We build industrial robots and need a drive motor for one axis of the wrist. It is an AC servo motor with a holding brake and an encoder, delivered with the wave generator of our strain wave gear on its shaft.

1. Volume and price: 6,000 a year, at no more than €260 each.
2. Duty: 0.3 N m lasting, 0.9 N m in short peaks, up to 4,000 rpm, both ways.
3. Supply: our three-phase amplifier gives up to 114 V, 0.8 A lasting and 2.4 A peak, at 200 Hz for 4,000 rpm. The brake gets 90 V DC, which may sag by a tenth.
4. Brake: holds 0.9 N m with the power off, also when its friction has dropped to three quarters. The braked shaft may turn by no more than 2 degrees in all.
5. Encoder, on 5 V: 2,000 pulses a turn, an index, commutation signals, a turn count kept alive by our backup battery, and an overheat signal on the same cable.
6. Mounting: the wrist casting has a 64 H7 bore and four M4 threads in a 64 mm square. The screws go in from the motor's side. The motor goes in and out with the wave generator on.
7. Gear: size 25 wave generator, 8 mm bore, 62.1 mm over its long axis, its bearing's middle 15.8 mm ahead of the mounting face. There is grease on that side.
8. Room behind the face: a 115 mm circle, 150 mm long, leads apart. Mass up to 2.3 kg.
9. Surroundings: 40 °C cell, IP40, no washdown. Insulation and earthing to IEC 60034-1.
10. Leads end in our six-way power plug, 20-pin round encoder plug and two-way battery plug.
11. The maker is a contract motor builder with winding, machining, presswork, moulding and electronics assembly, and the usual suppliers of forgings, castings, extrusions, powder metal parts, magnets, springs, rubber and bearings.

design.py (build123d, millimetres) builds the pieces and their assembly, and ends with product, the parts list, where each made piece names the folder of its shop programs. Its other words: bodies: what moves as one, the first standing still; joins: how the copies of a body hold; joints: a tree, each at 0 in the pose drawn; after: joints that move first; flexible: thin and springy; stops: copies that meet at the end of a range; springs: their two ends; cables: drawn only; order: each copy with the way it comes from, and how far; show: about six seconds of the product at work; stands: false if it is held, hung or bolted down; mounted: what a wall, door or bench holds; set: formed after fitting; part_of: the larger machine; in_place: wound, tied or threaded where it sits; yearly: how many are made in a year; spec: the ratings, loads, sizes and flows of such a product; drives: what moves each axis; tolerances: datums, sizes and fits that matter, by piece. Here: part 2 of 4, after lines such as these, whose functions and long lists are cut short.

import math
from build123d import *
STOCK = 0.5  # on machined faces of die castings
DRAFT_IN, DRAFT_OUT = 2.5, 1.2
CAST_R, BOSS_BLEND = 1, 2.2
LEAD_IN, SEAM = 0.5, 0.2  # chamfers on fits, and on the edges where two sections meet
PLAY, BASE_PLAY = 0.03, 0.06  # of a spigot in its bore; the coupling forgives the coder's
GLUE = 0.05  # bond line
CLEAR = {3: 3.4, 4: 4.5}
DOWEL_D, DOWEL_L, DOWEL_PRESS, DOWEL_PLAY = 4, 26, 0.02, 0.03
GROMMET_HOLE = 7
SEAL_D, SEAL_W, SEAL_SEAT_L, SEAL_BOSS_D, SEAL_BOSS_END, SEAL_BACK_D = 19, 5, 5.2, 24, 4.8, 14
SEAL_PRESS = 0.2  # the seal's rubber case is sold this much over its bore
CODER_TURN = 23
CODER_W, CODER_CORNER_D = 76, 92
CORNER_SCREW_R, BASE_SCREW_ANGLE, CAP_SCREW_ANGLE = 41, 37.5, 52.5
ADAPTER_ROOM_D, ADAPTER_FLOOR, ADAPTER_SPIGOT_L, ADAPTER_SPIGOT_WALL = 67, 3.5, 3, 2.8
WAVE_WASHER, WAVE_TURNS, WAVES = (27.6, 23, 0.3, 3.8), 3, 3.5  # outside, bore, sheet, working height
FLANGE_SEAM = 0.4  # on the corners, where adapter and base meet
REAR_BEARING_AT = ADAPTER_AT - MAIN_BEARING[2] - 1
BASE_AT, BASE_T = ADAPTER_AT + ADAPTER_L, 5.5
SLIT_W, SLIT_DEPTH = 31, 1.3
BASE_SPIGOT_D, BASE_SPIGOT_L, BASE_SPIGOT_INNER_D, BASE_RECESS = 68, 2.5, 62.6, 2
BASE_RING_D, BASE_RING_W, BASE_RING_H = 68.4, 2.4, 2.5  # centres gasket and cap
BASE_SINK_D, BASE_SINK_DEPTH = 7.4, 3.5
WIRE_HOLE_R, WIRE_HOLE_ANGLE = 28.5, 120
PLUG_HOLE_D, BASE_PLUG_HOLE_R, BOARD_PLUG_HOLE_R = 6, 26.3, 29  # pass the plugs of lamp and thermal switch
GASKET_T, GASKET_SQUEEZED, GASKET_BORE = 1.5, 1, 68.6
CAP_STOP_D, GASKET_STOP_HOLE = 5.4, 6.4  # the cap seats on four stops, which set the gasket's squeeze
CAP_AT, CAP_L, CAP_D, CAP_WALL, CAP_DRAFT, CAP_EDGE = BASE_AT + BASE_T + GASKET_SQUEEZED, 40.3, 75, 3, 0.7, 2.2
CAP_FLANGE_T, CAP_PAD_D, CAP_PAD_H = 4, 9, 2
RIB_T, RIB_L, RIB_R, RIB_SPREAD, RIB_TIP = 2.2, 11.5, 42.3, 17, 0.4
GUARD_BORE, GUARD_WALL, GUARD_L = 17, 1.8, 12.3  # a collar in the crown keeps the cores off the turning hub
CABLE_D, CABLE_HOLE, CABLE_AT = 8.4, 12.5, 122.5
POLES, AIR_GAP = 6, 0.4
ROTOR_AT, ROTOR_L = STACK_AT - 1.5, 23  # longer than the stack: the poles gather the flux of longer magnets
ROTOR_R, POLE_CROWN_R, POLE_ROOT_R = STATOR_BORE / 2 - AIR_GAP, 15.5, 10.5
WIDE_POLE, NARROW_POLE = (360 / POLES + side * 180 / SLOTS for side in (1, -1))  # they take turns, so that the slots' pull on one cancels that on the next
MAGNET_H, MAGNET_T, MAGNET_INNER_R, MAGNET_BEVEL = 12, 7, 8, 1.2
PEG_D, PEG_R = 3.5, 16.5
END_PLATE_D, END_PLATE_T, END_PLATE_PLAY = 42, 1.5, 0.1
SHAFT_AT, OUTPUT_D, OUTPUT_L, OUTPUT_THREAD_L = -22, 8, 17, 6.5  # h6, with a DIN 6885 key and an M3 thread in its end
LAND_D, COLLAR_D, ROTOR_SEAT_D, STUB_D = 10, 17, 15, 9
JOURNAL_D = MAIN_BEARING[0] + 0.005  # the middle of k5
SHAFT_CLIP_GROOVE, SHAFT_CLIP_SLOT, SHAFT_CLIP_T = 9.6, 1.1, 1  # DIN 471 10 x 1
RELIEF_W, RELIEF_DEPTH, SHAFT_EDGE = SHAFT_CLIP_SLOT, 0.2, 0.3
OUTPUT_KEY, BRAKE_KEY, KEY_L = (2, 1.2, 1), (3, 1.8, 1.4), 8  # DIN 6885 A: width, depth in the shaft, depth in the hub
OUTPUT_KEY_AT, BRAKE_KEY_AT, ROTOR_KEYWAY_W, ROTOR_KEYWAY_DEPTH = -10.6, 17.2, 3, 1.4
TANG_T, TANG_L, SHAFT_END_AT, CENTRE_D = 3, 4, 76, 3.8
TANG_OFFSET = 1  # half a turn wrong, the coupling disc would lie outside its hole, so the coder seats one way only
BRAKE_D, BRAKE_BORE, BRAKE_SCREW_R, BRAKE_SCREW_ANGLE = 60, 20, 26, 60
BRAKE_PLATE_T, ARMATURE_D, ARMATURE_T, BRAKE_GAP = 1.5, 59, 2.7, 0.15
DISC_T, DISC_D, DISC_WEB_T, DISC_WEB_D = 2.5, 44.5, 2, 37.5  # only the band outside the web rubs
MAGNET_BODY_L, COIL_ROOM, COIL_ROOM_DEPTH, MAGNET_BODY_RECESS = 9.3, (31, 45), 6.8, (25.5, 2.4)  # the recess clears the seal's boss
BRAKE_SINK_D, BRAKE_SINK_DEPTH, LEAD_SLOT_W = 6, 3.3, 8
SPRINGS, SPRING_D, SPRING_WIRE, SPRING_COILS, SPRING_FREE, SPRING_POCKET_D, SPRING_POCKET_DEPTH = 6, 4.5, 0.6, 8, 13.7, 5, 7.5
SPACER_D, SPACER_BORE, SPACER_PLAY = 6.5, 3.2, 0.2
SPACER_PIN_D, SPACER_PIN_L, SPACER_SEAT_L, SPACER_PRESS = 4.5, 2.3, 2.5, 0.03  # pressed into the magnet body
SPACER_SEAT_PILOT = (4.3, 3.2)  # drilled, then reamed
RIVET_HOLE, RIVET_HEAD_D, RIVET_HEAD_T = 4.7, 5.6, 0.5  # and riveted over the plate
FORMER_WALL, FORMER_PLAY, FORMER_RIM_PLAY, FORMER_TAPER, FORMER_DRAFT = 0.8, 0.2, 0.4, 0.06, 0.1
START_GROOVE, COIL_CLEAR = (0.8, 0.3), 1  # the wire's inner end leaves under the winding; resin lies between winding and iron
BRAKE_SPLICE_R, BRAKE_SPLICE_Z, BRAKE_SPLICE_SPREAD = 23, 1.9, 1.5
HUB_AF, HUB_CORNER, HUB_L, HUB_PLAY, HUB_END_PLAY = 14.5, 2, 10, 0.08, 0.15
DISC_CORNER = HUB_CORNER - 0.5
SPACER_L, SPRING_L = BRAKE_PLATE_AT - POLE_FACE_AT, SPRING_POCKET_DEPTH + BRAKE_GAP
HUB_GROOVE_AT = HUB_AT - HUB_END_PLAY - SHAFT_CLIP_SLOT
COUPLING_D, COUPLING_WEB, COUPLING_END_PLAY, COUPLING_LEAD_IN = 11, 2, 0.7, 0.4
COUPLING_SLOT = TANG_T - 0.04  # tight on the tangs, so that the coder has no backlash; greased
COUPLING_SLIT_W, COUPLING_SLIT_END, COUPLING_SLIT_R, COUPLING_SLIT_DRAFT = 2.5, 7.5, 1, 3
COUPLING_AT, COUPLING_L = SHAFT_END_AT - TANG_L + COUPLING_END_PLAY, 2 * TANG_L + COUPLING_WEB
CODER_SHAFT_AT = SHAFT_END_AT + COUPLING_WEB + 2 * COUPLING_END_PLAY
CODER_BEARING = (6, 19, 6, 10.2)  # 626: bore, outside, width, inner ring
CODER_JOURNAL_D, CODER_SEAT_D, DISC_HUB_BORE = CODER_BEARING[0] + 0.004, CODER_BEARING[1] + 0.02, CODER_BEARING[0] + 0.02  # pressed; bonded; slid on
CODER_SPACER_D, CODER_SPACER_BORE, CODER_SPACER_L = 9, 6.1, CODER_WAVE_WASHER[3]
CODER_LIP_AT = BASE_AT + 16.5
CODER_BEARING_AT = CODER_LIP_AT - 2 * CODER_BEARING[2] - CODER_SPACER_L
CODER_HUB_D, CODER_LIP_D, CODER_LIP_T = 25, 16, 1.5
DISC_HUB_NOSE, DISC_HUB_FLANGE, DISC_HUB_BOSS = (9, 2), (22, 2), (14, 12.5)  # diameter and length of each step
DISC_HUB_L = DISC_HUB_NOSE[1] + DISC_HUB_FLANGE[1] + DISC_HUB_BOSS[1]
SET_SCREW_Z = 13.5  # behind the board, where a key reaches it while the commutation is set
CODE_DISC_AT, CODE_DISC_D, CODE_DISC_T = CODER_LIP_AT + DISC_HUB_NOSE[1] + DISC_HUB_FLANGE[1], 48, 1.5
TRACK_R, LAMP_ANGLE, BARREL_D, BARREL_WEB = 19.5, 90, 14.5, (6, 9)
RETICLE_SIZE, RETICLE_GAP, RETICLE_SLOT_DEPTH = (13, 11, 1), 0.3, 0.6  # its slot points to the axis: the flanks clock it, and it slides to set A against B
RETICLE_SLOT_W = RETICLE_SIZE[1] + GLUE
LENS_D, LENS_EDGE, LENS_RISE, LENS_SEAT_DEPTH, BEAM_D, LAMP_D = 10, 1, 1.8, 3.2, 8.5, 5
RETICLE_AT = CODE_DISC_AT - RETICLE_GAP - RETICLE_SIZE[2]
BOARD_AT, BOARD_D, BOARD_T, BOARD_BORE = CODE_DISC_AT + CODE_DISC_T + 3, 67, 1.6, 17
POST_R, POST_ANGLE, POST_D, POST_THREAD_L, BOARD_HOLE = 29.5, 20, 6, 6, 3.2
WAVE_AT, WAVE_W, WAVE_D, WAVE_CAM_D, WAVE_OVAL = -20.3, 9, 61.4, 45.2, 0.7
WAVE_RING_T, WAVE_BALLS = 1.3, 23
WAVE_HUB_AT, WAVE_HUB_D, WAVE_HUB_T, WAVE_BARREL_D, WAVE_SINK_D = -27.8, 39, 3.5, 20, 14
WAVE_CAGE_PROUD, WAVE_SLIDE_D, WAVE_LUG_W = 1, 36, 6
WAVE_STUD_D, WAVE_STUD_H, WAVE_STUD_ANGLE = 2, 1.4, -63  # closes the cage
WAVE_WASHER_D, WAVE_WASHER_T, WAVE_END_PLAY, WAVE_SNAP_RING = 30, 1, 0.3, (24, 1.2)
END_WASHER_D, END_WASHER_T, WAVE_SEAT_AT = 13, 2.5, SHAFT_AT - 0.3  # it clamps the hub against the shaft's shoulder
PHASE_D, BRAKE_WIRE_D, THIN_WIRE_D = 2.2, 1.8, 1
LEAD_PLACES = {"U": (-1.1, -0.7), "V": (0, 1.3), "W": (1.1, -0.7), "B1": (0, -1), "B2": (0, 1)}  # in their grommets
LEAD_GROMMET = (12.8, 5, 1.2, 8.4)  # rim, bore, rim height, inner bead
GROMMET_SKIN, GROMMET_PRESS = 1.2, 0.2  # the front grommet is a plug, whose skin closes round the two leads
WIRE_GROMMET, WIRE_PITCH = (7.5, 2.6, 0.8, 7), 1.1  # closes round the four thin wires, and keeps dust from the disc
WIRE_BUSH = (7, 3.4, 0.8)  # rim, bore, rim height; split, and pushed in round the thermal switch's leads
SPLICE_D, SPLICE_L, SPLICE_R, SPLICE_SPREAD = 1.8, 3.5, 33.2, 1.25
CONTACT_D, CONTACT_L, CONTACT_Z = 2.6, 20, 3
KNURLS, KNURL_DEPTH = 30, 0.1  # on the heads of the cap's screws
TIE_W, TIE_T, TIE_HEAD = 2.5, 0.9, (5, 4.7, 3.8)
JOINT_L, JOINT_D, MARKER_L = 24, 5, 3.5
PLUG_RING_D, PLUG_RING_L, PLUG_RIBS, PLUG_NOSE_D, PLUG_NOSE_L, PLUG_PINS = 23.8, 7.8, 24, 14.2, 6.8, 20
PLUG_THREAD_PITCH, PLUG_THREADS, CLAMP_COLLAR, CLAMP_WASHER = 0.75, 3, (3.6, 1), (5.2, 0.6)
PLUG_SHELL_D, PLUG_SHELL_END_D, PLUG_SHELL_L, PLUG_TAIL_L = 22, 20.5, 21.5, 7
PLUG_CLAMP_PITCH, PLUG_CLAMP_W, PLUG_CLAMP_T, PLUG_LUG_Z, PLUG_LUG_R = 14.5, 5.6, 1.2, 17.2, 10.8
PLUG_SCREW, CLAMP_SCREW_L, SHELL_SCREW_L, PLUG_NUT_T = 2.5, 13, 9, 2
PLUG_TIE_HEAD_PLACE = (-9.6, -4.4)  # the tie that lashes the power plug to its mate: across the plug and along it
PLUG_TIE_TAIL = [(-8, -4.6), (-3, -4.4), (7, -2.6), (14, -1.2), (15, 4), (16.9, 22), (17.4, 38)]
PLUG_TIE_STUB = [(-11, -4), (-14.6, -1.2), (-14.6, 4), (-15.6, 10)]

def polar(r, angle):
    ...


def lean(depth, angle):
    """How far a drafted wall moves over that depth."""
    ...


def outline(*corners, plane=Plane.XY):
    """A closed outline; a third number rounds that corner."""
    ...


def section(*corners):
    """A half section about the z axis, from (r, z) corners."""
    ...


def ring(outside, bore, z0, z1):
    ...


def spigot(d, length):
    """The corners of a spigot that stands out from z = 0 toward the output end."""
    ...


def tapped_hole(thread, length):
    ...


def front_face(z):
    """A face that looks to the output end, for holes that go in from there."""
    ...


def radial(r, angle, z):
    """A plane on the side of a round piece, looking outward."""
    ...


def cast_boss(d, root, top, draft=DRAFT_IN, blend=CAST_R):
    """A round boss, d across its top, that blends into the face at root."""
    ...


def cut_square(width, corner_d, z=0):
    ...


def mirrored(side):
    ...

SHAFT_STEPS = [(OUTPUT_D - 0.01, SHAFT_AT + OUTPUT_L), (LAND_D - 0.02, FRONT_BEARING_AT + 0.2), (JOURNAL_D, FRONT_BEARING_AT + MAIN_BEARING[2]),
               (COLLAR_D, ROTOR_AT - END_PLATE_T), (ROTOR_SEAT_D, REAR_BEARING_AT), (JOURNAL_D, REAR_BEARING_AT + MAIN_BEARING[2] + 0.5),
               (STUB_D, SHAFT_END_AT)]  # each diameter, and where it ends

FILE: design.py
SHAFT_GROOVES = [(SHAFT_STEPS[0][0] - 2 * RELIEF_DEPTH, SHAFT_STEPS[0][1] - RELIEF_W), (SHAFT_CLIP_GROOVE, HUB_GROOVE_AT),
                 (SHAFT_STEPS[1][0] - 2 * RELIEF_DEPTH, SHAFT_STEPS[1][1] - RELIEF_W), (JOURNAL_D - 2 * RELIEF_DEPTH, SHAFT_STEPS[2][1] - RELIEF_W),
                 (JOURNAL_D - 2 * RELIEF_DEPTH, REAR_BEARING_AT)]  # each root diameter, and where it starts
OUTPUT_KEY_R, BRAKE_KEY_R = OUTPUT_D / 2 - OUTPUT_KEY[1], LAND_D / 2 - BRAKE_KEY[1]
SHAFT_KEYWAYS = [(OUTPUT_KEY[0], OUTPUT_KEY_AT, OUTPUT_KEY_R), (BRAKE_KEY[0], BRAKE_KEY_AT, BRAKE_KEY_R)]  # width, middle and floor
ROTOR_KEYWAY_START = ROTOR_AT - END_PLATE_T - 0.2


def stepped(steps, start, edge):
    """The outline of a stepped shaft, with each outer edge broken."""
    corners, before = [], 0
    for k, (d, end) in enumerate(steps):
        after = steps[k + 1][0] if k + 1 < len(steps) else 0
        rise = min(edge, 0.2 * (d - before))
        corners += [(d / 2 - rise, start), (d / 2, start + rise)] if d > before else [(d / 2, start)]
        corners += [(d / 2, end - edge), (d / 2 - edge, end)] if d > after else [(d / 2, end)]
        start, before = end, d
    return corners


def make_shaft():
    """Its origin lies in the mounting face."""
    with BuildPart() as shaft:
        revolve(section((0, SHAFT_AT), *stepped(SHAFT_STEPS, SHAFT_AT, SHAFT_EDGE), (0, SHAFT_END_AT)), Axis.Z)
        for d, start in SHAFT_GROOVES:
            revolve(ring(COLLAR_D, d, start, start + RELIEF_W), Axis.Z, mode=Mode.SUBTRACT)
        for width, middle, floor in SHAFT_KEYWAYS:
            with BuildSketch(radial(floor, 0, middle)):
                SlotOverall(KEY_L, width)
            extrude(amount=COLLAR_D, mode=Mode.SUBTRACT)
        with BuildSketch(radial(ROTOR_SEAT_D / 2 - ROTOR_KEYWAY_DEPTH, 0, (ROTOR_KEYWAY_START + REAR_BEARING_AT) / 2)):
            SlotCenterToCenter(REAR_BEARING_AT - ROTOR_KEYWAY_START, ROTOR_KEYWAY_W)
        extrude(amount=COLLAR_D, mode=Mode.SUBTRACT)
        with Locations((0, TANG_OFFSET, SHAFT_END_AT)), GridLocations(0, TANG_T + STUB_D, 1, 2):
            Box(2 * STUB_D, STUB_D, 2 * TANG_L, mode=Mode.SUBTRACT)
        with Locations(front_face(SHAFT_AT)):
            add(tapped_hole(3, OUTPUT_THREAD_L), mode=Mode.SUBTRACT)
        revolve(section((0, SHAFT_AT), (CENTRE_D / 2, SHAFT_AT), (0, SHAFT_AT + CENTRE_D / 2)), Axis.Z, mode=Mode.SUBTRACT)
    return shaft.part


def make_end_washer():
    with BuildPart() as washer:
        revolve(ring(END_WASHER_D, CLEAR[3], 0, END_WASHER_T), Axis.Z)
    return washer.part


def pole_yoke(span):
    """Its lips hook over the bevels of the two magnets beside it, which stand that angle apart."""
    half, side, top = span / 2, MAGNET_T / 2 + GLUE, MAGNET_INNER_R + MAGNET_H + GLUE
    with BuildPart() as yoke:
        with BuildSketch() as plan:
            with Locations((ROTOR_R - POLE_CROWN_R, 0)):
                Circle(POLE_CROWN_R)
            add(outline((0, 0), polar(2 * ROTOR_R, -half), polar(2 * ROTOR_R, half)), mode=Mode.INTERSECT)
            Circle(POLE_ROOT_R, mode=Mode.SUBTRACT)
            with Locations(Rot(Z=-half), Rot(Z=half)):
                add(outline(*mirrored([(0, side), (top - MAGNET_BEVEL, side), (top, side - MAGNET_BEVEL), (2 * ROTOR_R, side - MAGNET_BEVEL)])),
                    mode=Mode.SUBTRACT)
            fillet(plan.vertices(), 0.4)
        extrude(amount=ROTOR_L)
        with Locations((PEG_R, 0, ROTOR_L / 2)):
            Cylinder(PEG_D / 2, ROTOR_L + 2 * END_PLATE_T)
    return yoke.part


def make_pole_yoke():
    return pole_yoke(WIDE_POLE)


def make_narrow_pole_yoke():
    return pole_yoke(NARROW_POLE)


def make_magnet():
    with BuildPart() as magnet:
        Box(MAGNET_H, MAGNET_T, ROTOR_L - 2 * GLUE, align=(Align.MIN, Align.CENTER, Align.MIN))
        chamfer(magnet.edges().filter_by(Axis.Z).group_by(Axis.X)[-1], MAGNET_BEVEL)
    return magnet.part


END_PLATE_BORE, PEG_HOLE = ROTOR_SEAT_D + END_PLATE_PLAY, PEG_D + 2 * END_PLATE_PLAY
END_PLATE_TAB_W, END_PLATE_TAB_R = ROTOR_KEYWAY_W - 2 * END_PLATE_PLAY, ROTOR_SEAT_D / 2 - ROTOR_KEYWAY_DEPTH + 0.2


def make_end_plate():
    with BuildPart() as plate:
        with BuildSketch():
            Circle(END_PLATE_D / 2)
            Circle(END_PLATE_BORE / 2, mode=Mode.SUBTRACT)
            with Locations((END_PLATE_TAB_R, 0)):
                Rectangle(ROTOR_KEYWAY_W, END_PLATE_TAB_W, align=(Align.MIN, Align.CENTER))
            with PolarLocations(PEG_R, POLES):
                Circle(PEG_HOLE / 2, mode=Mode.SUBTRACT)
        extrude(amount=END_PLATE_T)
    return plate.part


# ======== Brake

def lead_slot(width=LEAD_SLOT_W):
    """From the coil's room out through the outer pole, in plan."""
    with BuildSketch() as slot:
        Rectangle(BRAKE_D, width, align=(Align.MIN, Align.CENTER))
        Circle(sum(COIL_ROOM) / 4, mode=Mode.SUBTRACT)
        Circle(BRAKE_D / 2, mode=Mode.INTERSECT)
    return slot.sketch


def make_magnet_body():
    with BuildPart() as body:
        revolve(ring(BRAKE_D, BRAKE_BORE, 0, MAGNET_BODY_L), Axis.Z)
        revolve(ring(MAGNET_BODY_RECESS[0], 0, 0, MAGNET_BODY_RECESS[1]), Axis.Z, mode=Mode.SUBTRACT)
        revolve(ring(COIL_ROOM[1], COIL_ROOM[0], MAGNET_BODY_L - COIL_ROOM_DEPTH, MAGNET_BODY_L), Axis.Z, mode=Mode.SUBTRACT)
        extrude(Pos(Z=MAGNET_BODY_L) * lead_slot(), -COIL_ROOM_DEPTH, mode=Mode.SUBTRACT)
        with PolarLocations(BRAKE_SCREW_R, 3, BRAKE_SCREW_ANGLE):
            with Locations(front_face(0)):
                CounterBoreHole(CLEAR[3] / 2, BRAKE_SINK_D / 2, BRAKE_SINK_DEPTH)
            with Locations((0, 0, MAGNET_BODY_L)):
                Hole(SPACER_SEAT_PILOT[0] / 2, SPACER_SEAT_PILOT[1])
                Hole((SPACER_PIN_D - SPACER_PRESS) / 2, SPACER_SEAT_L)
        with Locations((0, 0, MAGNET_BODY_L)), PolarLocations(BRAKE_SCREW_R, SPRINGS, 180 / SPRINGS):
            Hole(SPRING_POCKET_D / 2, SPRING_POCKET_DEPTH)
    return body.part


FORMER_D, FORMER_BORE, FORMER_L = COIL_ROOM[1] - 2 * FORMER_RIM_PLAY, COIL_ROOM[0] + FORMER_PLAY, COIL_ROOM_DEPTH - 0.3
BRAKE_COIL_D = COIL_ROOM[1] - 2 * COIL_CLEAR


def make_coil_former():
    """Its tongue lies in the magnet body's slot, under the two splices."""
    bore, core, rim = FORMER_BORE / 2, FORMER_BORE / 2 + FORMER_WALL, FORMER_D / 2
    with BuildPart() as former:
        revolve(section((bore, 0), (rim, 0), (rim, FORMER_WALL), (core, FORMER_WALL + FORMER_DRAFT, 0.3), (core, FORMER_L - FORMER_WALL - FORMER_DRAFT, 0.3),
                        (rim, FORMER_L - FORMER_WALL), (rim, FORMER_L), (bore + FORMER_TAPER, FORMER_L)), Axis.Z)
        extrude(lead_slot(LEAD_SLOT_W - 2 * FORMER_RIM_PLAY), FORMER_WALL)
        with Locations((core + 0.4, 0, FORMER_WALL - START_GROOVE[1])):
            Box(BRAKE_D, START_GROOVE[0], 1, align=(Align.MIN, Align.CENTER, Align.MIN), mode=Mode.SUBTRACT)
    return former.part


def make_brake_coil():
    core, cheek = FORMER_BORE / 2 + FORMER_WALL, FORMER_WALL + FORMER_DRAFT
    with BuildPart() as coil:
        revolve(section((core, cheek, 0.35), (BRAKE_COIL_D / 2, cheek), (BRAKE_COIL_D / 2, FORMER_L - cheek), (core, FORMER_L - cheek, 0.35)), Axis.Z)
    return coil.part


def make_potting():
    """Round the winding and in the slot, where it holds the splices and the ends of both leads."""
    with BuildPart() as resin:
        extrude(lead_slot(), FORMER_L)
        revolve(ring(COIL_ROOM[1], 0, FORMER_WALL, FORMER_L), Axis.Z)
        Hole(BRAKE_COIL_D / 2)
        add(make_coil_former(), mode=Mode.SUBTRACT)
        with Locations(radial(BRAKE_SPLICE_R, 0, BRAKE_SPLICE_Z)), GridLocations(0, 2 * BRAKE_SPLICE_SPREAD, 1, 2):
            Cylinder(SPLICE_D / 2, BRAKE_D, align=(Align.CENTER, Align.CENTER, Align.MIN), mode=Mode.SUBTRACT)
    return resin.part


def make_armature():
    with BuildPart() as armature:
        with BuildSketch():
            Circle(ARMATURE_D / 2)
            with PolarLocations(BRAKE_SCREW_R + SPACER_D / 2, 3, BRAKE_SCREW_ANGLE):
                SlotCenterToCenter(SPACER_D, SPACER_D + SPACER_PLAY, mode=Mode.SUBTRACT)
            Circle(BRAKE_BORE / 2, mode=Mode.SUBTRACT)
        extrude(amount=ARMATURE_T)
    return armature.part


def make_brake_plate():
    with BuildPart() as plate:
        revolve(ring(BRAKE_D, BRAKE_BORE, 0, BRAKE_PLATE_T), Axis.Z)
        with PolarLocations(BRAKE_SCREW_R, 3, BRAKE_SCREW_ANGLE):
            Hole(RIVET_HOLE / 2)
    return plate.part


def friction_disc_moulding(stock):
    """The stock lies on both sides of the band, and in the square."""
    relief, web_r, square = (DISC_T - DISC_WEB_T) / 2, DISC_WEB_D / 2, HUB_AF + HUB_PLAY - 2 * stock
    with BuildPart() as moulding:
        revolve(section((0, relief), (web_r - 1, relief), (web_r + 4 * stock, -stock), (DISC_D / 2, -stock), (DISC_D / 2, DISC_T / 2), (0, DISC_T / 2)), Axis.Z)
        mirror(about=Plane.XY.offset(DISC_T / 2))
        with BuildSketch():
            RectangleRounded(square, square, DISC_CORNER)
        extrude(amount=DISC_T, mode=Mode.SUBTRACT)
    return moulding.part


def make_friction_disc():
    return friction_disc_moulding(0)


def keyed_bore(d, key, stock=0):
    width, _, depth = key
    with BuildSketch() as bore:
        Circle(d / 2 - stock)
        Rectangle(d / 2 + depth, width + 0.04, align=(Align.MIN, Align.CENTER))
    return bore.sketch


def make_brake_hub():
    """Its keyway points to a corner."""
    with BuildPart() as hub:
        with BuildSketch():
            RectangleRounded(HUB_AF, HUB_AF, HUB_CORNER, rotation=45)
            add(keyed_bore(LAND_D, BRAKE_KEY), mode=Mode.SUBTRACT)
        extrude(amount=HUB_L)
    return hub.part


RIVET_AT = SPACER_L + BRAKE_PLATE_T
SPACER_PIN = [(SPACER_PIN_D / 2 - SEAM, -SPACER_PIN_L), (SPACER_PIN_D / 2, 2 * SEAM - SPACER_PIN_L), (SPACER_PIN_D / 2, 0), (SPACER_D / 2, 0)]
SPACER_NECK = [(SPACER_D / 2, SPACER_L), (SPACER_PIN_D / 2, SPACER_L)]


def brake_spacer(end_d, end_l):
    """Its shoulder stands on z = 0; the end is what stands out of the plate."""
    with BuildPart() as spacer:
        revolve(section((SPACER_BORE / 2, -SPACER_PIN_L), *SPACER_PIN, *SPACER_NECK, (SPACER_PIN_D / 2, RIVET_AT), (SPACER_BORE / 2, RIVET_AT)), Axis.Z)
        revolve(ring(end_d, SPACER_BORE, RIVET_AT, RIVET_AT + end_l), Axis.Z)
    return spacer.part


def make_brake_spacer():
    return brake_spacer(RIVET_HEAD_D, RIVET_HEAD_T)


def make_brake_spring():
    with BuildPart() as spring:
        revolve(ring(SPRING_D, SPRING_D - 2 * SPRING_WIRE, 0, SPRING_L), Axis.Z)
    return spring.part


# ======== Pulse coder

BASE_BORE_END, RETICLE_SEAT, POST_END = CODER_LIP_AT - BASE_AT, RETICLE_AT - BASE_AT, BOARD_AT - BASE_AT
BARREL_END = RETICLE_SEAT + RETICLE_SLOT_DEPTH


def coder_base_casting():
    spigot_top, seat_r, hub_end = -BASE_SPIGOT_L - STOCK, CODER_BEARING[1] / 2 - 0.3, BASE_BORE_END + CODER_LIP_T
    with BuildPart() as casting:
        extrude(cut_square(CODER_W + 0.2, CODER_CORNER_D + 0.2, BASE_T), -BASE_T - STOCK, taper=2)
        with BuildSketch(Plane.XY.offset(SLIT_DEPTH)):  # a slit in each side, between the corner pads
            Rectangle(SLIT_W, 2 * CODER_W)
            Rectangle(2 * CODER_W, SLIT_W)
        extrude(amount=-SLIT_DEPTH - 1, taper=-2 * DRAFT_IN, mode=Mode.SUBTRACT)
        revolve(section((0, BASE_RECESS), (BASE_SPIGOT_D / 2 + 0.6, BASE_RECESS), (BASE_SPIGOT_D / 2 + 0.35, spigot_top), (0, spigot_top)), Axis.Z)
        revolve(section((CODER_HUB_D / 2, spigot_top), (BASE_SPIGOT_INNER_D / 2, spigot_top), (BASE_SPIGOT_INNER_D / 2 - 0.4, BASE_RECESS, CAST_R),
                        (CODER_HUB_D / 2 + 0.4, BASE_RECESS, CAST_R)), Axis.Z, mode=Mode.SUBTRACT)
        outer, inner, top = BASE_RING_D / 2, BASE_RING_D / 2 - BASE_RING_W, BASE_T + BASE_RING_H
        revolve(section((inner - 1, BASE_T - 0.5), (outer, BASE_T - 0.5), (outer, BASE_T), (outer - 0.2, top), (inner + 0.2, top), (inner, BASE_T, 0.8),
                        (inner - 1, BASE_T)), Axis.Z)
        with PolarLocations(CORNER_SCREW_R, 4, CAP_SCREW_ANGLE):
            add(cast_boss(CAP_STOP_D, BASE_T, BASE_T + GASKET_SQUEEZED, blend=0.5))
        add(cast_boss(CODER_HUB_D - 1, BASE_T, hub_end))
        with PolarLocations(TRACK_R, 1, LAMP_ANGLE):
            add(cast_boss(BARREL_D, BASE_T, BARREL_END + STOCK, 1.5))
        with BuildSketch(Plane.XY.offset(BASE_T)), PolarLocations(CODER_HUB_D / 2, 1, LAMP_ANGLE):  # web between hub and barrel
            Rectangle(*BARREL_WEB)
        extrude(amount=hub_end - BASE_T - 0.5, taper=DRAFT_IN)
        with PolarLocations(TRACK_R, 1, LAMP_ANGLE):
            with Locations((0, 0, BARREL_END + STOCK)):
                Cone(BEAM_D / 2 - 0.7, BEAM_D / 2, BARREL_END + STOCK - BASE_T, align=(Align.CENTER, Align.CENTER, Align.MAX), mode=Mode.SUBTRACT)
        with PolarLocations(POST_R, 3, POST_ANGLE):
            add(cast_boss(POST_D, BASE_T, POST_END + STOCK, DRAFT_OUT))
        revolve(section((0, spigot_top), (seat_r, spigot_top), (seat_r - lean(BASE_BORE_END + BASE_SPIGOT_L, DRAFT_IN), BASE_BORE_END - STOCK, 0.5),
                        (CODER_LIP_D / 2 - 0.4, BASE_BORE_END - STOCK), (CODER_LIP_D / 2 - 0.6, hub_end), (0, hub_end)), Axis.Z, mode=Mode.SUBTRACT)
    return casting.part


BASE_SKIN = [*spigot(BASE_SPIGOT_D - BASE_PLAY, BASE_SPIGOT_L), (CODER_CORNER_D / 2 - FLANGE_SEAM, 0), (CODER_CORNER_D / 2 + FLANGE_SEAM, 2 * FLANGE_SEAM)]
BASE_BORE = [(CODER_SEAT_D / 2 + LEAD_IN, -BASE_SPIGOT_L), (CODER_SEAT_D / 2, LEAD_IN - BASE_SPIGOT_L), (CODER_SEAT_D / 2, BASE_BORE_END),
             (CODER_LIP_D / 2, BASE_BORE_END), (CODER_LIP_D / 2, BASE_BORE_END + CODER_LIP_T + 1)]

def make_coder_base():
    with BuildPart() as base:
        add(coder_base_casting())
        revolve(section(*BASE_SKIN, (BASE_SKIN[-1][0], POST_END), (CODER_LIP_D / 2, POST_END), *BASE_BORE[-2::-1]), Axis.Z, mode=Mode.INTERSECT)
        with Locations((0, 0, RETICLE_SEAT)), PolarLocations(TRACK_R, 1, LAMP_ANGLE):
            with Locations((0, 0, RETICLE_SLOT_DEPTH)):
                Cylinder(BARREL_D / 2 + 1, 1, align=(Align.CENTER, Align.CENTER, Align.MIN), mode=Mode.SUBTRACT)
            Box(BARREL_D + 1, RETICLE_SLOT_W, 1, align=(Align.CENTER, Align.CENTER, Align.MIN), mode=Mode.SUBTRACT)
            Hole(LENS_D / 2 + GLUE, LENS_SEAT_DEPTH)
            Hole(LAMP_D / 2 + GLUE)
        with Locations((0, 0, POST_END)), PolarLocations(POST_R, 3, POST_ANGLE):
            add(tapped_hole(3, POST_THREAD_L), mode=Mode.SUBTRACT)
        with Locations((0, 0, BASE_T)), PolarLocations(CORNER_SCREW_R, 4, BASE_SCREW_ANGLE):
            CounterBoreHole(CLEAR[4] / 2, BASE_SINK_D / 2, BASE_SINK_DEPTH)
        with PolarLocations(CORNER_SCREW_R, 4, CAP_SCREW_ANGLE):
            Hole(3 / 2)
        with PolarLocations(BASE_PLUG_HOLE_R, 1, WIRE_HOLE_ANGLE):
            Hole(PLUG_HOLE_D / 2)
    return base.part


def coupling_slots(stock):
    """The sections of the two crossed slots, each with its slit."""
    flank, mouth, slit = COUPLING_SLOT / 2 - stock, COUPLING_SLOT / 2 + COUPLING_LEAD_IN, COUPLING_SLIT_W / 2
    root = (COUPLING_SLIT_END, slit - lean(COUPLING_SLIT_END - TANG_L, COUPLING_SLIT_DRAFT), COUPLING_SLIT_R)
    slot = Pos(Y=TANG_OFFSET) * outline(*mirrored([(0, mouth), (mouth - flank, flank), (TANG_L, flank), (TANG_L, slit), root]), plane=Plane.ZY)
    return [end * slot for end in (Location(), Pos(Z=COUPLING_L) * Rot(Z=90) * Rot(X=180))]


def coupling_disc_moulding(stock):
    """Cross slide between the two tangs; the stock lies on the flanks of its slots."""
    waist = COUPLING_D / 2 - lean(COUPLING_L / 2, 1)
    with BuildPart() as moulding:
        revolve(section((0, 0), (waist, 0), (COUPLING_D / 2, COUPLING_L / 2), (waist, COUPLING_L), (0, COUPLING_L)), Axis.Z)
        for slot in coupling_slots(stock):
            extrude(slot, COUPLING_D, both=True, mode=Mode.SUBTRACT)
    return moulding.part


def make_coupling_disc():
    return coupling_disc_moulding(0)


CODER_SHAFT_STEPS = [(STUB_D, CODER_BEARING_AT - CODER_SHAFT_AT), (CODER_JOURNAL_D, CODER_LIP_AT + DISC_HUB_L - CODER_SHAFT_AT)]


def make_coder_shaft():
    length = CODER_SHAFT_STEPS[-1][1]
    with BuildPart() as shaft:
        revolve(section((0, 0), *stepped(CODER_SHAFT_STEPS, 0, SHAFT_EDGE), (0, length)), Axis.Z)
        with Locations((0, TANG_OFFSET)), GridLocations(0, TANG_T + STUB_D, 1, 2):
            Box(2 * STUB_D, STUB_D, 2 * TANG_L, mode=Mode.SUBTRACT)
    return shaft.part


def make_bearing_spacer():
    with BuildPart() as spacer:
        revolve(section((CODER_SPACER_BORE / 2, 0), *stepped([(CODER_SPACER_D, CODER_SPACER_L)], 0, SEAM), (CODER_SPACER_BORE / 2, CODER_SPACER_L)), Axis.Z)
    return spacer.part


DISC_HUB_STEPS = [DISC_HUB_NOSE, (DISC_HUB_FLANGE[0], DISC_HUB_NOSE[1] + DISC_HUB_FLANGE[1]), (DISC_HUB_BOSS[0], DISC_HUB_L)]


def make_disc_hub():
    bore = DISC_HUB_BORE / 2
    with BuildPart() as hub:
        revolve(section((bore, SHAFT_EDGE), (bore + SHAFT_EDGE, 0), *stepped(DISC_HUB_STEPS, 0, SEAM), (bore + SHAFT_EDGE, DISC_HUB_L),
                        (bore, DISC_HUB_L - SHAFT_EDGE)), Axis.Z)
        with Locations(radial(DISC_HUB_BOSS[0] / 2, 0, SET_SCREW_Z)):
            Hole(3 / 2, DISC_HUB_BOSS[0] / 2)
    return hub.part


def make_code_disc():
    """Its bore leaves room to centre its tracks."""
    with BuildPart() as disc:
        revolve(ring(CODE_DISC_D, DISC_HUB_BOSS[0] + 0.4, 0, CODE_DISC_T), Axis.Z)
    return disc.part


def make_reticle():
    with BuildPart() as reticle:
        Box(*RETICLE_SIZE, align=(Align.CENTER, Align.CENTER, Align.MIN))
    return reticle.part


def make_lens():
    with BuildPart() as lens:
        with BuildSketch(Plane.XZ):
            with BuildLine():
                Polyline((0, LENS_EDGE + LENS_RISE), (0, 0), (LENS_D / 2, 0), (LENS_D / 2, LENS_EDGE))
                TangentArc((0, LENS_EDGE + LENS_RISE), (LENS_D / 2, LENS_EDGE), tangent=(1, 0))
            make_face()
        revolve(axis=Axis.Z)
    return lens.part


def make_lamp():
    """A 5 mm LED with its flange on z = 0."""
    with BuildPart() as lamp:
        revolve(section((0, 0), (2.9, 0), (2.9, 1), (LAMP_D / 2, 1), (LAMP_D / 2, 8.6, 2.4), (0, 8.6)), Axis.Z)
        with GridLocations(2.5, 0, 2, 1):
            Box(0.5, 0.5, 4, align=(Align.CENTER, Align.CENTER, Align.MAX))
    return lamp.part


def make_coder_board():
    with BuildPart() as board:
        with BuildSketch():
            Circle(BOARD_D / 2)
            Circle(BOARD_BORE / 2, mode=Mode.SUBTRACT)
            with PolarLocations(POST_R, 3, POST_ANGLE):
                Circle(BOARD_HOLE / 2, mode=Mode.SUBTRACT)
            with PolarLocations(BOARD_PLUG_HOLE_R, 1, WIRE_HOLE_ANGLE):
                Circle(PLUG_HOLE_D / 2, mode=Mode.SUBTRACT)
        extrude(amount=BOARD_T)
    return board.part


def make_socket(size):
    """A shrouded header with a key slot in one wall."""
    width, length, height = size
    with BuildPart() as socket:
        Box(*size, align=(Align.CENTER, Align.CENTER, Align.MIN))
        with Locations((0, 0, 1.5)):
            Box(width - 1.2, length - 1.2, height, align=(Align.CENTER, Align.CENTER, Align.MIN), mode=Mode.SUBTRACT)
            Box(width, 1.2, height, align=(Align.MIN, Align.CENTER, Align.MIN), mode=Mode.SUBTRACT)
    return socket.part


def make_socket_plug(size):
    width, length, height = size
    with BuildPart() as plug:
        with Locations((0, 0, 1.5)):
            Box(width - 1.2, length - 1.2, height - 0.5, align=(Align.CENTER, Align.CENTER, Align.MIN))
            Box(width / 2, 1.1, height - 0.5, align=(Align.MIN, Align.CENTER, Align.MIN))
    return plug.part


def make_gasket():
    """Drawn at its free thickness."""
    with BuildPart() as gasket:
        with BuildSketch():
            add(cut_square(CODER_W, CODER_CORNER_D))
            Circle(GASKET_BORE / 2, mode=Mode.SUBTRACT)
            with PolarLocations(CORNER_SCREW_R, 4, CAP_SCREW_ANGLE):
                Circle(GASKET_STOP_HOLE / 2, mode=Mode.SUBTRACT)
            with PolarLocations(CORNER_SCREW_R + BASE_SINK_D / 2, 4, BASE_SCREW_ANGLE):  # clear of the base's screws
                SlotCenterToCenter(BASE_SINK_D, BASE_SINK_D, mode=Mode.SUBTRACT)
        extrude(amount=GASKET_T)
    return gasket.part


def cap_radius(z):
    return CAP_D / 2 - lean(z - CAP_FLANGE_T, CAP_DRAFT)


def make_cap():
    with BuildPart() as cap:
        extrude(cut_square(CODER_W + 0.1, CODER_CORNER_D + 0.1), CAP_FLANGE_T, taper=CAP_DRAFT)
        fillet(cap.faces().sort_by(Axis.Z)[-1].edges(), 0.3)
        revolve(section((0, CAP_FLANGE_T), (CAP_D / 2, CAP_FLANGE_T), (cap_radius(CAP_L), CAP_L, CAP_EDGE), (0, CAP_L)), Axis.Z)
        with BuildPart(mode=Mode.PRIVATE) as pad:
            revolve(section((0, CAP_FLANGE_T), (CAP_PAD_D / 2, CAP_FLANGE_T), (CAP_PAD_D / 2 - 0.1, CAP_FLANGE_T + CAP_PAD_H, 0.8),
                            (0, CAP_FLANGE_T + CAP_PAD_H)), Axis.Z)
        with PolarLocations(CORNER_SCREW_R, 4, CAP_SCREW_ANGLE):
            add(pad.part)
        with BuildPart(mode=Mode.PRIVATE) as rib:
            root, top = CAP_D / 2 - 1, CAP_FLANGE_T + RIB_L
            extrude(outline(*mirrored([(root - 1, RIB_T / 2), (RIB_R + 1, RIB_T / 2)])[::-1], plane=Plane.XY.offset(CAP_FLANGE_T)), RIB_L + 1, taper=CAP_DRAFT)
            extrude(section((root, CAP_FLANGE_T), (RIB_R, CAP_FLANGE_T), (cap_radius(top) + RIB_TIP, top), (root, top)), RIB_T, both=True,
                    mode=Mode.INTERSECT)
        for side in (-1, 1):
            with PolarLocations(0, 4, 45 + side * RIB_SPREAD):
                add(rib.part)
        inside = CAP_L - CAP_WALL
        revolve(section((0, 0), (cap_radius(0) - CAP_WALL + LEAD_IN, 0), (cap_radius(LEAD_IN) - CAP_WALL, LEAD_IN), (cap_radius(inside) - CAP_WALL, inside, 1),
                        (0, inside)), Axis.Z, mode=Mode.SUBTRACT)
        bore, skin, slope = GUARD_BORE / 2, GUARD_BORE / 2 + GUARD_WALL, lean(GUARD_L, CAP_DRAFT)
        revolve(section((bore - 1, inside + 1), (bore - 1, inside), (bore, inside, 0.5), (bore + slope, inside - GUARD_L, 0.5),
                        (skin - slope, inside - GUARD_L, 0.5), (skin, inside, 0.5), (skin + 1, inside), (skin + 1, inside + 1)), Axis.Z)
        with PolarLocations(CORNER_SCREW_R, 4, CAP_SCREW_ANGLE):
            Hole(CLEAR[3] / 2)
        with Locations(radial(CAP_D / 2, -CODER_TURN, CABLE_AT - CAP_AT)):
            Hole(CABLE_HOLE / 2, 2 * CAP_WALL)
    return cap.part


# ======== Wave generator, as the gear's maker sells it

def oval_ring(outside, bore, z0, z1):
    with BuildPart() as oval:
        with BuildSketch(Plane.XY.offset(z0)):
            Ellipse((outside - WAVE_OVAL) / 2, (outside + WAVE_OVAL) / 2)
            if bore:
                Ellipse((bore - WAVE_OVAL) / 2, (bore + WAVE_OVAL) / 2, mode=Mode.SUBTRACT)
        extrude(amount=z1 - z0)
    return oval.part


WAVE_BALL_D = (WAVE_D - WAVE_CAM_D) / 2 - 2 * WAVE_RING_T
WAVE_SLIDE_AT = WAVE_HUB_AT + WAVE_HUB_T


def make_wave_outer_ring():
    with BuildPart() as outer:
        add(oval_ring(WAVE_D, WAVE_D - 2 * WAVE_RING_T, 0, WAVE_W))
        chamfer(outer.faces().sort_by(SortBy.AREA)[-1].edges().filter_by(GeomType.LINE, reverse=True), 0.3)
    return outer.part


def make_wave_balls():
    middle = (WAVE_D + WAVE_CAM_D) / 2
    with BuildPart() as balls:
        add(oval_ring(middle + 3, middle - 2, -WAVE_CAGE_PROUD, WAVE_W / 2 - 1))  # cage
        turns = [math.radians(360 * k / WAVE_BALLS) for k in range(WAVE_BALLS)]
        with Locations([((middle - WAVE_OVAL) / 2 * math.cos(t), (middle + WAVE_OVAL) / 2 * math.sin(t), WAVE_W / 2) for t in turns]):
            Sphere(WAVE_BALL_D / 2)
        with Locations((*polar(middle / 2 + 0.3, WAVE_STUD_ANGLE), -WAVE_CAGE_PROUD)):
            Cylinder(WAVE_STUD_D / 2, 2 * WAVE_STUD_H)
    return balls.part


def make_wave_cam():
    with BuildPart() as cam:
        add(oval_ring(WAVE_CAM_D + 2 * WAVE_RING_T, 0, 0, WAVE_W))  # with the bearing's inner ring
        revolve(section((WAVE_CAM_D / 2 - 2.5, WAVE_W), (WAVE_CAM_D / 2 - 3.5, WAVE_W - 1.5), (WAVE_WASHER_D / 2 + 1.5, WAVE_W - 1.5),
                        (WAVE_WASHER_D / 2 + 0.5, WAVE_W)), Axis.Z, mode=Mode.SUBTRACT)
        Hole(WAVE_BARREL_D / 2 + 0.3)
        Box(WAVE_LUG_W, WAVE_SLIDE_D + 1, 4, mode=Mode.SUBTRACT)
    return cam.part


def make_wave_slide():
    """The cross slide between hub and cam."""
    thick = WAVE_AT - WAVE_SLIDE_AT
    with BuildPart() as slide:
        with Locations((0, 0, thick)):
            Box(WAVE_LUG_W, WAVE_SLIDE_D, 3.6)
        Box(WAVE_SLIDE_D, WAVE_LUG_W, 3.6)
        revolve(ring(WAVE_SLIDE_D, 0, 0, thick), Axis.Z)
        revolve(ring(WAVE_SLIDE_D, WAVE_BARREL_D + 0.6, -2, thick + 2), Axis.Z, mode=Mode.INTERSECT)
    return slide.part


def make_wave_hub():
    """Its origin lies in the mounting face, like the shaft's."""
    end, snap_ring = SHAFT_AT + OUTPUT_L, WAVE_AT + WAVE_W + WAVE_WASHER_T + WAVE_END_PLAY
    with BuildPart() as hub:
        revolve(section((WAVE_SINK_D / 2, WAVE_HUB_AT), *stepped([(WAVE_HUB_D, WAVE_SLIDE_AT)], WAVE_HUB_AT, SHAFT_EDGE),
                        (WAVE_SINK_D / 2, WAVE_SLIDE_AT)), Axis.Z)
        with Locations((0, 0, WAVE_SLIDE_AT)):
            Box(WAVE_SLIDE_D + 1, WAVE_LUG_W, 4, mode=Mode.SUBTRACT)
        revolve(section((WAVE_SINK_D / 2, WAVE_HUB_AT), (WAVE_BARREL_D / 2, WAVE_HUB_AT), (WAVE_BARREL_D / 2, end), (0, end), (0, WAVE_SEAT_AT),
                        (WAVE_SINK_D / 2, WAVE_SEAT_AT)), Axis.Z)
        revolve(ring(WAVE_SNAP_RING[0], WAVE_BARREL_D - 1, snap_ring, snap_ring + WAVE_SNAP_RING[1]), Axis.Z)
        extrude(keyed_bore(OUTPUT_D, OUTPUT_KEY), WAVE_HUB_AT, mode=Mode.SUBTRACT)
    return hub.part


def make_wave_thrust_washer():
    with BuildPart() as washer:
        revolve(ring(WAVE_WASHER_D, WAVE_BARREL_D, 0, WAVE_WASHER_T), Axis.Z)
    return washer.part


# ======== Standard parts

def socket_cut(across_flats, z, depth):
    with BuildPart() as socket:
        with BuildSketch(Plane.XY.offset(z)):
            RegularPolygon(across_flats / 2, 6, major_radius=False)
        extrude(amount=-depth)
    return socket.part


def make_cap_screw(d, length):
    """ISO 4762."""
    head, key = {3: (5.5, 2.5), 4: (7, 3)}[d]
    with BuildPart() as screw:
        revolve(section((0, -length), (0.38 * d, -length), (d / 2, 0.12 * d - length), (d / 2, 0), (head / 2, 0), (head / 2, 0.9 * d), (0.45 * head, d),
                        (0, d)), Axis.Z)
        add(socket_cut(key, d, 0.55 * d), mode=Mode.SUBTRACT)
    return screw.part


def make_knurled_screw(d, length):
    with BuildPart() as screw:
        add(make_cap_screw(d, length))
        with BuildSketch(Plane.XY.offset(0.1 * d)), PolarLocations(screw.part.bounding_box().max.X, KNURLS):
            RegularPolygon(KNURL_DEPTH, 4)
        extrude(amount=d, mode=Mode.SUBTRACT)
    return screw.part


def make_washer(outside, bore, thickness):
    with BuildPart() as washer:
        revolve(ring(outside, bore, 0, thickness), Axis.Z)
    return washer.part


def make_set_screw(d, length):
    """ISO 4026."""
    with BuildPart() as screw:
        revolve(section((0, -length), (0.38 * d, -length), (d / 2, 0.12 * d - length), (d / 2, 0), (0, 0)), Axis.Z)
        add(socket_cut(d / 2, 0, 0.5 * d), mode=Mode.SUBTRACT)
    return screw.part


def make_pan_screw(d, length):
    with BuildPart() as screw:
        revolve(section((0, -length), (0.38 * d, -length), (d / 2, 0.12 * d - length), (d / 2, 0), (0.95 * d, 0), (0.95 * d, 0.75 * d, 0.5 * d),
                        (0, 0.75 * d)), Axis.Z)
        with Locations((0, 0, 0.75 * d)), PolarLocations(0, 2, 0, 180):
            Box(1.1 * d, 0.25 * d, 0.8 * d, mode=Mode.SUBTRACT)
    return screw.part


def make_dowel():
    with BuildPart() as dowel:
        revolve(section((0, 0), *stepped([(DOWEL_D, DOWEL_L)], 0, 0.4), (0, DOWEL_L)), Axis.Z)
    return dowel.part


def make_key(width):
    with BuildPart() as key:
        with BuildSketch():
            SlotOverall(KEY_L, width)
        extrude(amount=width)
    return key.part


def ball_track(bearing):
    """Radius of the balls' circle, and of one ball."""
    bore, outside = bearing[:2]
    return (bore + outside) / 4, 0.14 * (outside - bore)


def make_inner_ring(bearing):
    bore, _, width, land = bearing
    track, ball = ball_track(bearing)
    with BuildPart() as inner:
        revolve(section((bore / 2 + 0.3, 0), (land / 2, 0), (land / 2, width), (bore / 2 + 0.3, width), (bore / 2, width - 0.3), (bore / 2, 0.3)), Axis.Z)
        with Locations((0, 0, width / 2)):
            Torus(track, ball + 0.02, mode=Mode.SUBTRACT)
    return inner.part


def make_outer_ring(bearing):
    _, outside, width, land = bearing
    track, ball = ball_track(bearing)
    rim, lip = track + 0.7 * ball, land / 2 + 0.04
    with BuildPart() as outer:
        revolve(section((lip, 0.3), (rim, 0.3), (rim, 0), *stepped([(outside, width)], 0, 0.3), (rim, width), (rim, width - 0.3), (lip, width - 0.3)), Axis.Z)
        with Locations((0, 0, width / 2)):
            Torus(track, ball)
    return outer.part


def make_bore_circlip(groove, thickness, lug, back, gap):
    """DIN 472, sprung into its groove."""
    outer, hole = groove / 2, 2
    reach, across = outer - lug + hole, gap / 2 + hole
    turn = math.asin(across / reach)
    with BuildPart() as clip:
        with BuildSketch():
            Circle(outer + back)
            with Locations((0, -0.2 * back)):
                Circle(outer - 0.8 * back, mode=Mode.SUBTRACT)
            with Locations(Rot(Z=math.degrees(turn))), Locations((-gap / 4, -outer)):
                Rectangle(2 * hole + gap / 2, 2 * lug)
            mirror(about=Plane.YZ)
            Circle(outer, mode=Mode.INTERSECT)
            Rectangle(gap, 2 * outer, align=(Align.CENTER, Align.MAX), mode=Mode.SUBTRACT)
            with Locations([(side * across, -reach * math.cos(turn)) for side in (-1, 1)]):
                Circle(hole / 2, mode=Mode.SUBTRACT)
        extrude(amount=thickness)
    return clip.part


def make_shaft_circlip(groove, thickness, lug, back, gap):
    """DIN 471, sprung into its groove."""
    inner, hole, wide = groove / 2, 1.5, 3
    across = (gap + wide) / 2
    with BuildPart() as clip:
        with BuildSketch():
            with Locations((0, 0.2 * back)):
                Circle(inner + 0.8 * back)
            with Locations([(side * across, -0.6 * inner) for side in (-1, 1)]):
                Rectangle(wide, inner + lug, align=(Align.CENTER, Align.MAX))
            Circle(inner + lug, mode=Mode.INTERSECT)
            Circle(inner, mode=Mode.SUBTRACT)
            Rectangle(gap, inner + 2 * lug, align=(Align.CENTER, Align.MAX), mode=Mode.SUBTRACT)
            with Locations([(side * across, -math.sqrt((inner + lug - hole) ** 2 - across**2)) for side in (-1, 1)]):
                Circle(hole / 2, mode=Mode.SUBTRACT)
        extrude(amount=thickness)
    return clip.part


def make_wave_spring(outside, bore, sheet, height):
    """One strip, wound so that the crests of each turn meet the troughs of the next; the waves die away at both ends."""
    pitch, path = (height + GLUE) / WAVE_TURNS, []
    for angle in range(140, 360 * WAVE_TURNS + 230, 10):
        low, high = max(0, angle / 360 - 1) * pitch, min(angle / 360, WAVE_TURNS) * pitch - sheet - GLUE
        path.append((angle, low + (high - low) * (1 + math.cos(math.radians(WAVES * angle))) / 2))
    rims = [Edge.make_spline([(*polar(d / 2, angle), z) for angle, z in path]) for d in (bore, outside)]
    with BuildPart() as spring:
        extrude(Face.make_surface_from_curves(*rims), amount=sheet, dir=(0, 0, 1))
    return spring.part


def make_shaft_seal():
    """Its air side lies on z = 0."""
    r, room = LAND_D / 2, (SEAL_D + SEAL_PRESS - LAND_D) / 2
    case = [(0.93, 0), (1, 0.1), (1, 0.9), (0.93, 1), (0.76, 1), (0.72, 0.95), (0.72, 0.28)]
    lip = [(0.3, 0.28), (0.25, 0.42), (0.3, 0.56), (0.3, 0.76), (0.36, 0.8), (0.36, 0.88), (0.3, 0.95), (0.23, 0.95), (0, 0.72), (0.2, 0.28), (0.22, 0)]
    with BuildPart() as seal:
        revolve(section(*[(r + a * room, b * SEAL_W) for a, b in case], *[(r + a * SEAL_W, b * SEAL_W) for a, b in lip]), Axis.Z)
    return seal.part


# ======== Grommets, ties, joints and plugs

def make_grommet(size, hole, outer_r, inner_r):
    """Drawn as it lies in a round wall whose axis runs along x, with the wall's crown on z = 0."""
    rim, bore, height, bead = size
    sag, wall = outer_r - math.sqrt(outer_r**2 - (rim / 2) ** 2), outer_r - inner_r
    under = -wall - 0.6 - (inner_r - math.sqrt(inner_r**2 - (bead / 2) ** 2))
    with BuildPart() as grommet:
        revolve(section((bore / 2, height, 0.45 * height), (rim / 2, height, 0.9 * height), (rim / 2, -sag - 0.3), (bead / 2, -sag - 0.4),
                        (bead / 2, under, 0.3), (bore / 2, under)), Axis.Z)
        with BuildPart(mode=Mode.SUBTRACT):
            with BuildSketch(Plane.YZ), Locations((0, -outer_r)):
                Circle(outer_r)
                Circle(inner_r, mode=Mode.SUBTRACT)
            extrude(amount=rim, both=True)
            Hole(hole / 2)
    return grommet.part


def make_brake_grommet():
    rim, bore, height, _ = LEAD_GROMMET
    outer_r, inner_r = GROMMET_R
    plug, floor = (GROMMET_HOLE + GROMMET_PRESS) / 2, inner_r - outer_r
    with BuildPart() as grommet:
        revolve(section((bore / 2, height, 0.45 * height), (rim / 2, height, 0.9 * height), (rim / 2, -height), (bore / 2, -height)), Axis.Z)
        with BuildSketch(Plane.YZ), Locations((0, -outer_r)):
            Circle(outer_r)
        extrude(amount=rim, both=True, mode=Mode.SUBTRACT)
        revolve(section((0, 0.2), (plug, 0.2), (plug, floor - GROMMET_SKIN, 0.5), (0, floor - GROMMET_SKIN)), Axis.Z)
        Hole(bore / 2, -floor)
        with Locations(LEAD_PLACES["B1"], LEAD_PLACES["B2"]):
            Hole(BRAKE_WIRE_D / 2)
    return grommet.part


def make_wire_grommet():
    """Its rim lies on z = 0."""
    rim, bore, height, bead = WIRE_GROMMET
    under = BASE_RECESS - BASE_T
    with BuildPart() as grommet:
        revolve(section((bore / 2, height), (rim / 2, height, 0.5), (rim / 2, 0), (PLUG_HOLE_D / 2, 0), (PLUG_HOLE_D / 2, under), (bead / 2, under),
                        (PLUG_HOLE_D / 2 - 0.3, under - height), (bore / 2, under - height)), Axis.Z)
    return grommet.part


def make_wire_bush():
    """Its rim lies on z = 0."""
    rim, bore, height = WIRE_BUSH
    plug = (PLUG_HOLE_D + GROMMET_PRESS) / 2
    with BuildPart() as bush:
        revolve(section((bore / 2, height), (rim / 2, height, 0.3), (rim / 2, 0), (plug, 0), (plug, -ADAPTER_FLOOR, 0.5), (bore / 2, -ADAPTER_FLOOR)), Axis.Z)
    return bush.part


def make_splice():
    with BuildPart() as splice:
        revolve(section((0, 0), *stepped([(SPLICE_D, SPLICE_L)], 0, 0.3), (0, SPLICE_L)), Axis.Z)
    return splice.part


def make_contact():
    """A crimp socket, with the collar that holds it in its plug."""
    r = CONTACT_D / 2
    with BuildPart() as contact:
        revolve(section((0, 0), (r, 0), (r, 6), (r + 0.4, 6), (r + 0.4, 7), (r, 7), (r, CONTACT_L), (r - 0.3, CONTACT_L), (r - 0.3, CONTACT_L - 7),
                        (0, CONTACT_L - 7)), Axis.Z)
    return contact.part


def make_ring_terminal():
    """Its barrel points along y."""
    with BuildPart() as terminal:
        with BuildSketch():
            Circle(2.75)
            Rectangle(3.4, 5, align=(Align.CENTER, Align.MIN))
            Circle(1.6, mode=Mode.SUBTRACT)
        extrude(amount=0.8)
        with BuildSketch(Plane.XZ.offset(-4.5)), Locations((0, 1.5)):
            RectangleRounded(3.8, 3, 0.9)
        extrude(amount=-5)
        with Locations((0, 6.8, 3)):
            Box(2, 2.6, 0.8, mode=Mode.SUBTRACT)  # crimp
    return terminal.part


def make_tie(bundle):
    """The bundle runs along z, and the head lies toward +x."""
    length, width, height = TIE_HEAD
    with BuildPart() as tie:
        with Locations((bundle / 2 + height / 2, length / 4, 0)):
            Box(height, length, width)
        fillet(tie.edges(), 0.7)
        revolve(ring(bundle + 2 * TIE_T, bundle, -TIE_W / 2, TIE_W / 2), Axis.Z)
        with Locations((bundle / 2 + height, length / 4, 0)):
            Box(1.2, TIE_T, TIE_W)  # the tail, cut off
    return tie.part


def make_plug_tie():
    """It passes between the two rows of leads, and is drawn open, in the frame of the power plug."""
    length, width, height = TIE_HEAD
    with BuildPart() as tie:
        with Locations((PLUG_TIE_HEAD_PLACE[0], 0, PLUG_TIE_HEAD_PLACE[1])):
            Box(length, width, height)
        fillet(tie.edges(), 0.7)
        for strap in (PLUG_TIE_TAIL, PLUG_TIE_STUB):
            with BuildSketch(Plane.XZ):
                with BuildLine():
                    FilletPolyline(strap, radius=2.5)
                    offset(amount=TIE_T / 2)
                make_face()
            extrude(amount=TIE_W / 2, both=True)
    return tie.part


def make_inline_joint():
    """A crimped bullet pair; its sleeve ends on z = 0."""
    with BuildPart() as joint:
        revolve(section((0, -3), (1.5, -3), (1.5, -7), (2, -7.5), (2, -10), (1.7, -10.5), (2, -11), (2, -16), (1.4, -17), (1.4, 3 - JOINT_L),
                        (0, 3 - JOINT_L)), Axis.Z)
    return joint.part


def make_joint_sleeve():
    with BuildPart() as sleeve:
        revolve(section((2, 0), (JOINT_D / 2, 0), (JOINT_D / 2, -16), (2, -JOINT_L), (1.5, -JOINT_L), (2, -16)), Axis.Z)
    return sleeve.part


def make_marker():
    with BuildPart() as marker:
        revolve(ring(PHASE_D + 1.2, PHASE_D, 0, MARKER_L), Axis.Z)
    return marker.part


def make_shrink_sleeve():
    with BuildPart() as sleeve:
        revolve(section((CABLE_D / 2, -9), (CABLE_D / 2 + 0.6, -9), (CABLE_D / 2 + 1.5, -5, 3), (CABLE_D / 2 + 1.5, 5, 3), (CABLE_D / 2 + 0.6, 9),
                        (CABLE_D / 2, 9)), Axis.Z)
    return sleeve.part


PLUG_SHELL_END = PLUG_RING_L + PLUG_SHELL_L
PLUG_NECK = [(r, PLUG_RING_L + z) for r, z in ((5, 0), (5, 1.5), (6, 1.5), (6, 3), (0, 3))]  # the shell's halves close round it
PLUG_CLAMP_X, PLUG_CLAMP_Z = CABLE_D / 2, PLUG_SHELL_END + PLUG_CLAMP_W / 2 + 0.3


def make_plug_body():
    """The parts of the round plug share one frame: z runs from the coupling ring's mouth to the cable."""
    with BuildPart() as body:
        revolve(section((0, 1), (PLUG_NOSE_D / 2 - 0.9, 1), (PLUG_NOSE_D / 2 - 0.9, -PLUG_NOSE_L), (PLUG_NOSE_D / 2, -PLUG_NOSE_L, 0.4),
                        (PLUG_NOSE_D / 2, PLUG_RING_L - 4), (PLUG_RING_D / 2 - 2.2, PLUG_RING_L - 4), (PLUG_RING_D / 2 - 2.2, PLUG_RING_L - 1.5),
                        (PLUG_NOSE_D / 2, PLUG_RING_L - 1.5), (PLUG_NOSE_D / 2, PLUG_RING_L), *PLUG_NECK), Axis.Z)
        revolve(ring(PLUG_NOSE_D - 1.2, 0, 0.6, 1), Axis.Z, mode=Mode.SUBTRACT)
        with PolarLocations(PLUG_NOSE_D / 2, 3, 15):  # keys
            Box(1.2, 1.3, 2 * PLUG_NOSE_L - 2)
    return body.part


def make_plug_pins():
    places = [(2.2 * i, 2.2 * j) for i in (-1.5, -0.5, 0.5, 1.5) for j in range(-2, 3)][:PLUG_PINS]
    with BuildPart() as pins:
        revolve(ring(PLUG_NOSE_D - 1.2, 0, 0.6, 1), Axis.Z)
        with Locations([(x, y, 1) for x, y in places]):
            Cylinder(0.35, PLUG_NOSE_L - 3, align=(Align.CENTER, Align.CENTER, Align.MAX))
    return pins.part


def make_plug_ring():
    r = PLUG_RING_D / 2
    with BuildPart() as coupling:
        revolve(section((r - 1.7, 0), (r - 0.5, 0), (r, 0.8), (r, PLUG_RING_L - 0.7), (r - 0.5, PLUG_RING_L - 0.2), (PLUG_NOSE_D / 2, PLUG_RING_L - 0.2),
                        (PLUG_NOSE_D / 2, PLUG_RING_L - 1.5), (r - 2.2, PLUG_RING_L - 1.5), (r - 2.2, 1)), Axis.Z)
        with PolarLocations(r + 0.55, PLUG_RIBS):
            Hole(1.15)
        for k in range(PLUG_THREADS):
            z = 1 + k * PLUG_THREAD_PITCH
            revolve(section((r - 2.2, z + 0.1), (r - 1.8, z + PLUG_THREAD_PITCH / 2), (r - 2.2, z + PLUG_THREAD_PITCH - 0.1)), Axis.Z, mode=Mode.SUBTRACT)
    return coupling.part


def make_plug_shell():
    r, end_r = PLUG_SHELL_D / 2, PLUG_SHELL_END_D / 2
    with BuildPart() as shell:
        revolve(section(*PLUG_NECK[::-1], (r, PLUG_RING_L), (r, PLUG_RING_L + 3.5), (r - 0.3, PLUG_RING_L + 3.8), (end_r, PLUG_SHELL_END, 3),
                        (0, PLUG_SHELL_END)), Axis.Z)
        with BuildSketch(Plane.YZ.offset(PLUG_CLAMP_X - 1)), Locations((0, PLUG_CLAMP_Z - 1.5)):  # saddle of the cable clamp
            RectangleRounded(PLUG_CLAMP_PITCH + PLUG_CLAMP_W - 1, PLUG_CLAMP_W + 3, 2.5)
        extrude(amount=-CABLE_D + 1)
        with Locations((0, 0, PLUG_SHELL_END + PLUG_TAIL_L)):
            Hole(CABLE_D / 2 + 0.1, PLUG_TAIL_L + 4)
        with PolarLocations(PLUG_LUG_R, 2), Locations(Location((0, 0, PLUG_LUG_Z), (90, 0, 0))):  # lugs that close the two halves
            Cylinder(3.4, 7)
            Hole(PLUG_SCREW / 2)
        for side in (-1, 1):  # pockets for their screws and nuts
            with BuildSketch(Plane.XZ.offset(3.5 * side)), Locations((0, PLUG_LUG_Z)), GridLocations(2 * PLUG_LUG_R, 0, 2, 1):
                RegularPolygon(3.3, 6)
            extrude(amount=10 * side, mode=Mode.SUBTRACT)
        with Locations(Plane.YZ), Locations((0, PLUG_CLAMP_Z)), GridLocations(PLUG_CLAMP_PITCH, 0, 2, 1):
            Hole(PLUG_SCREW / 2)
    return shell.part
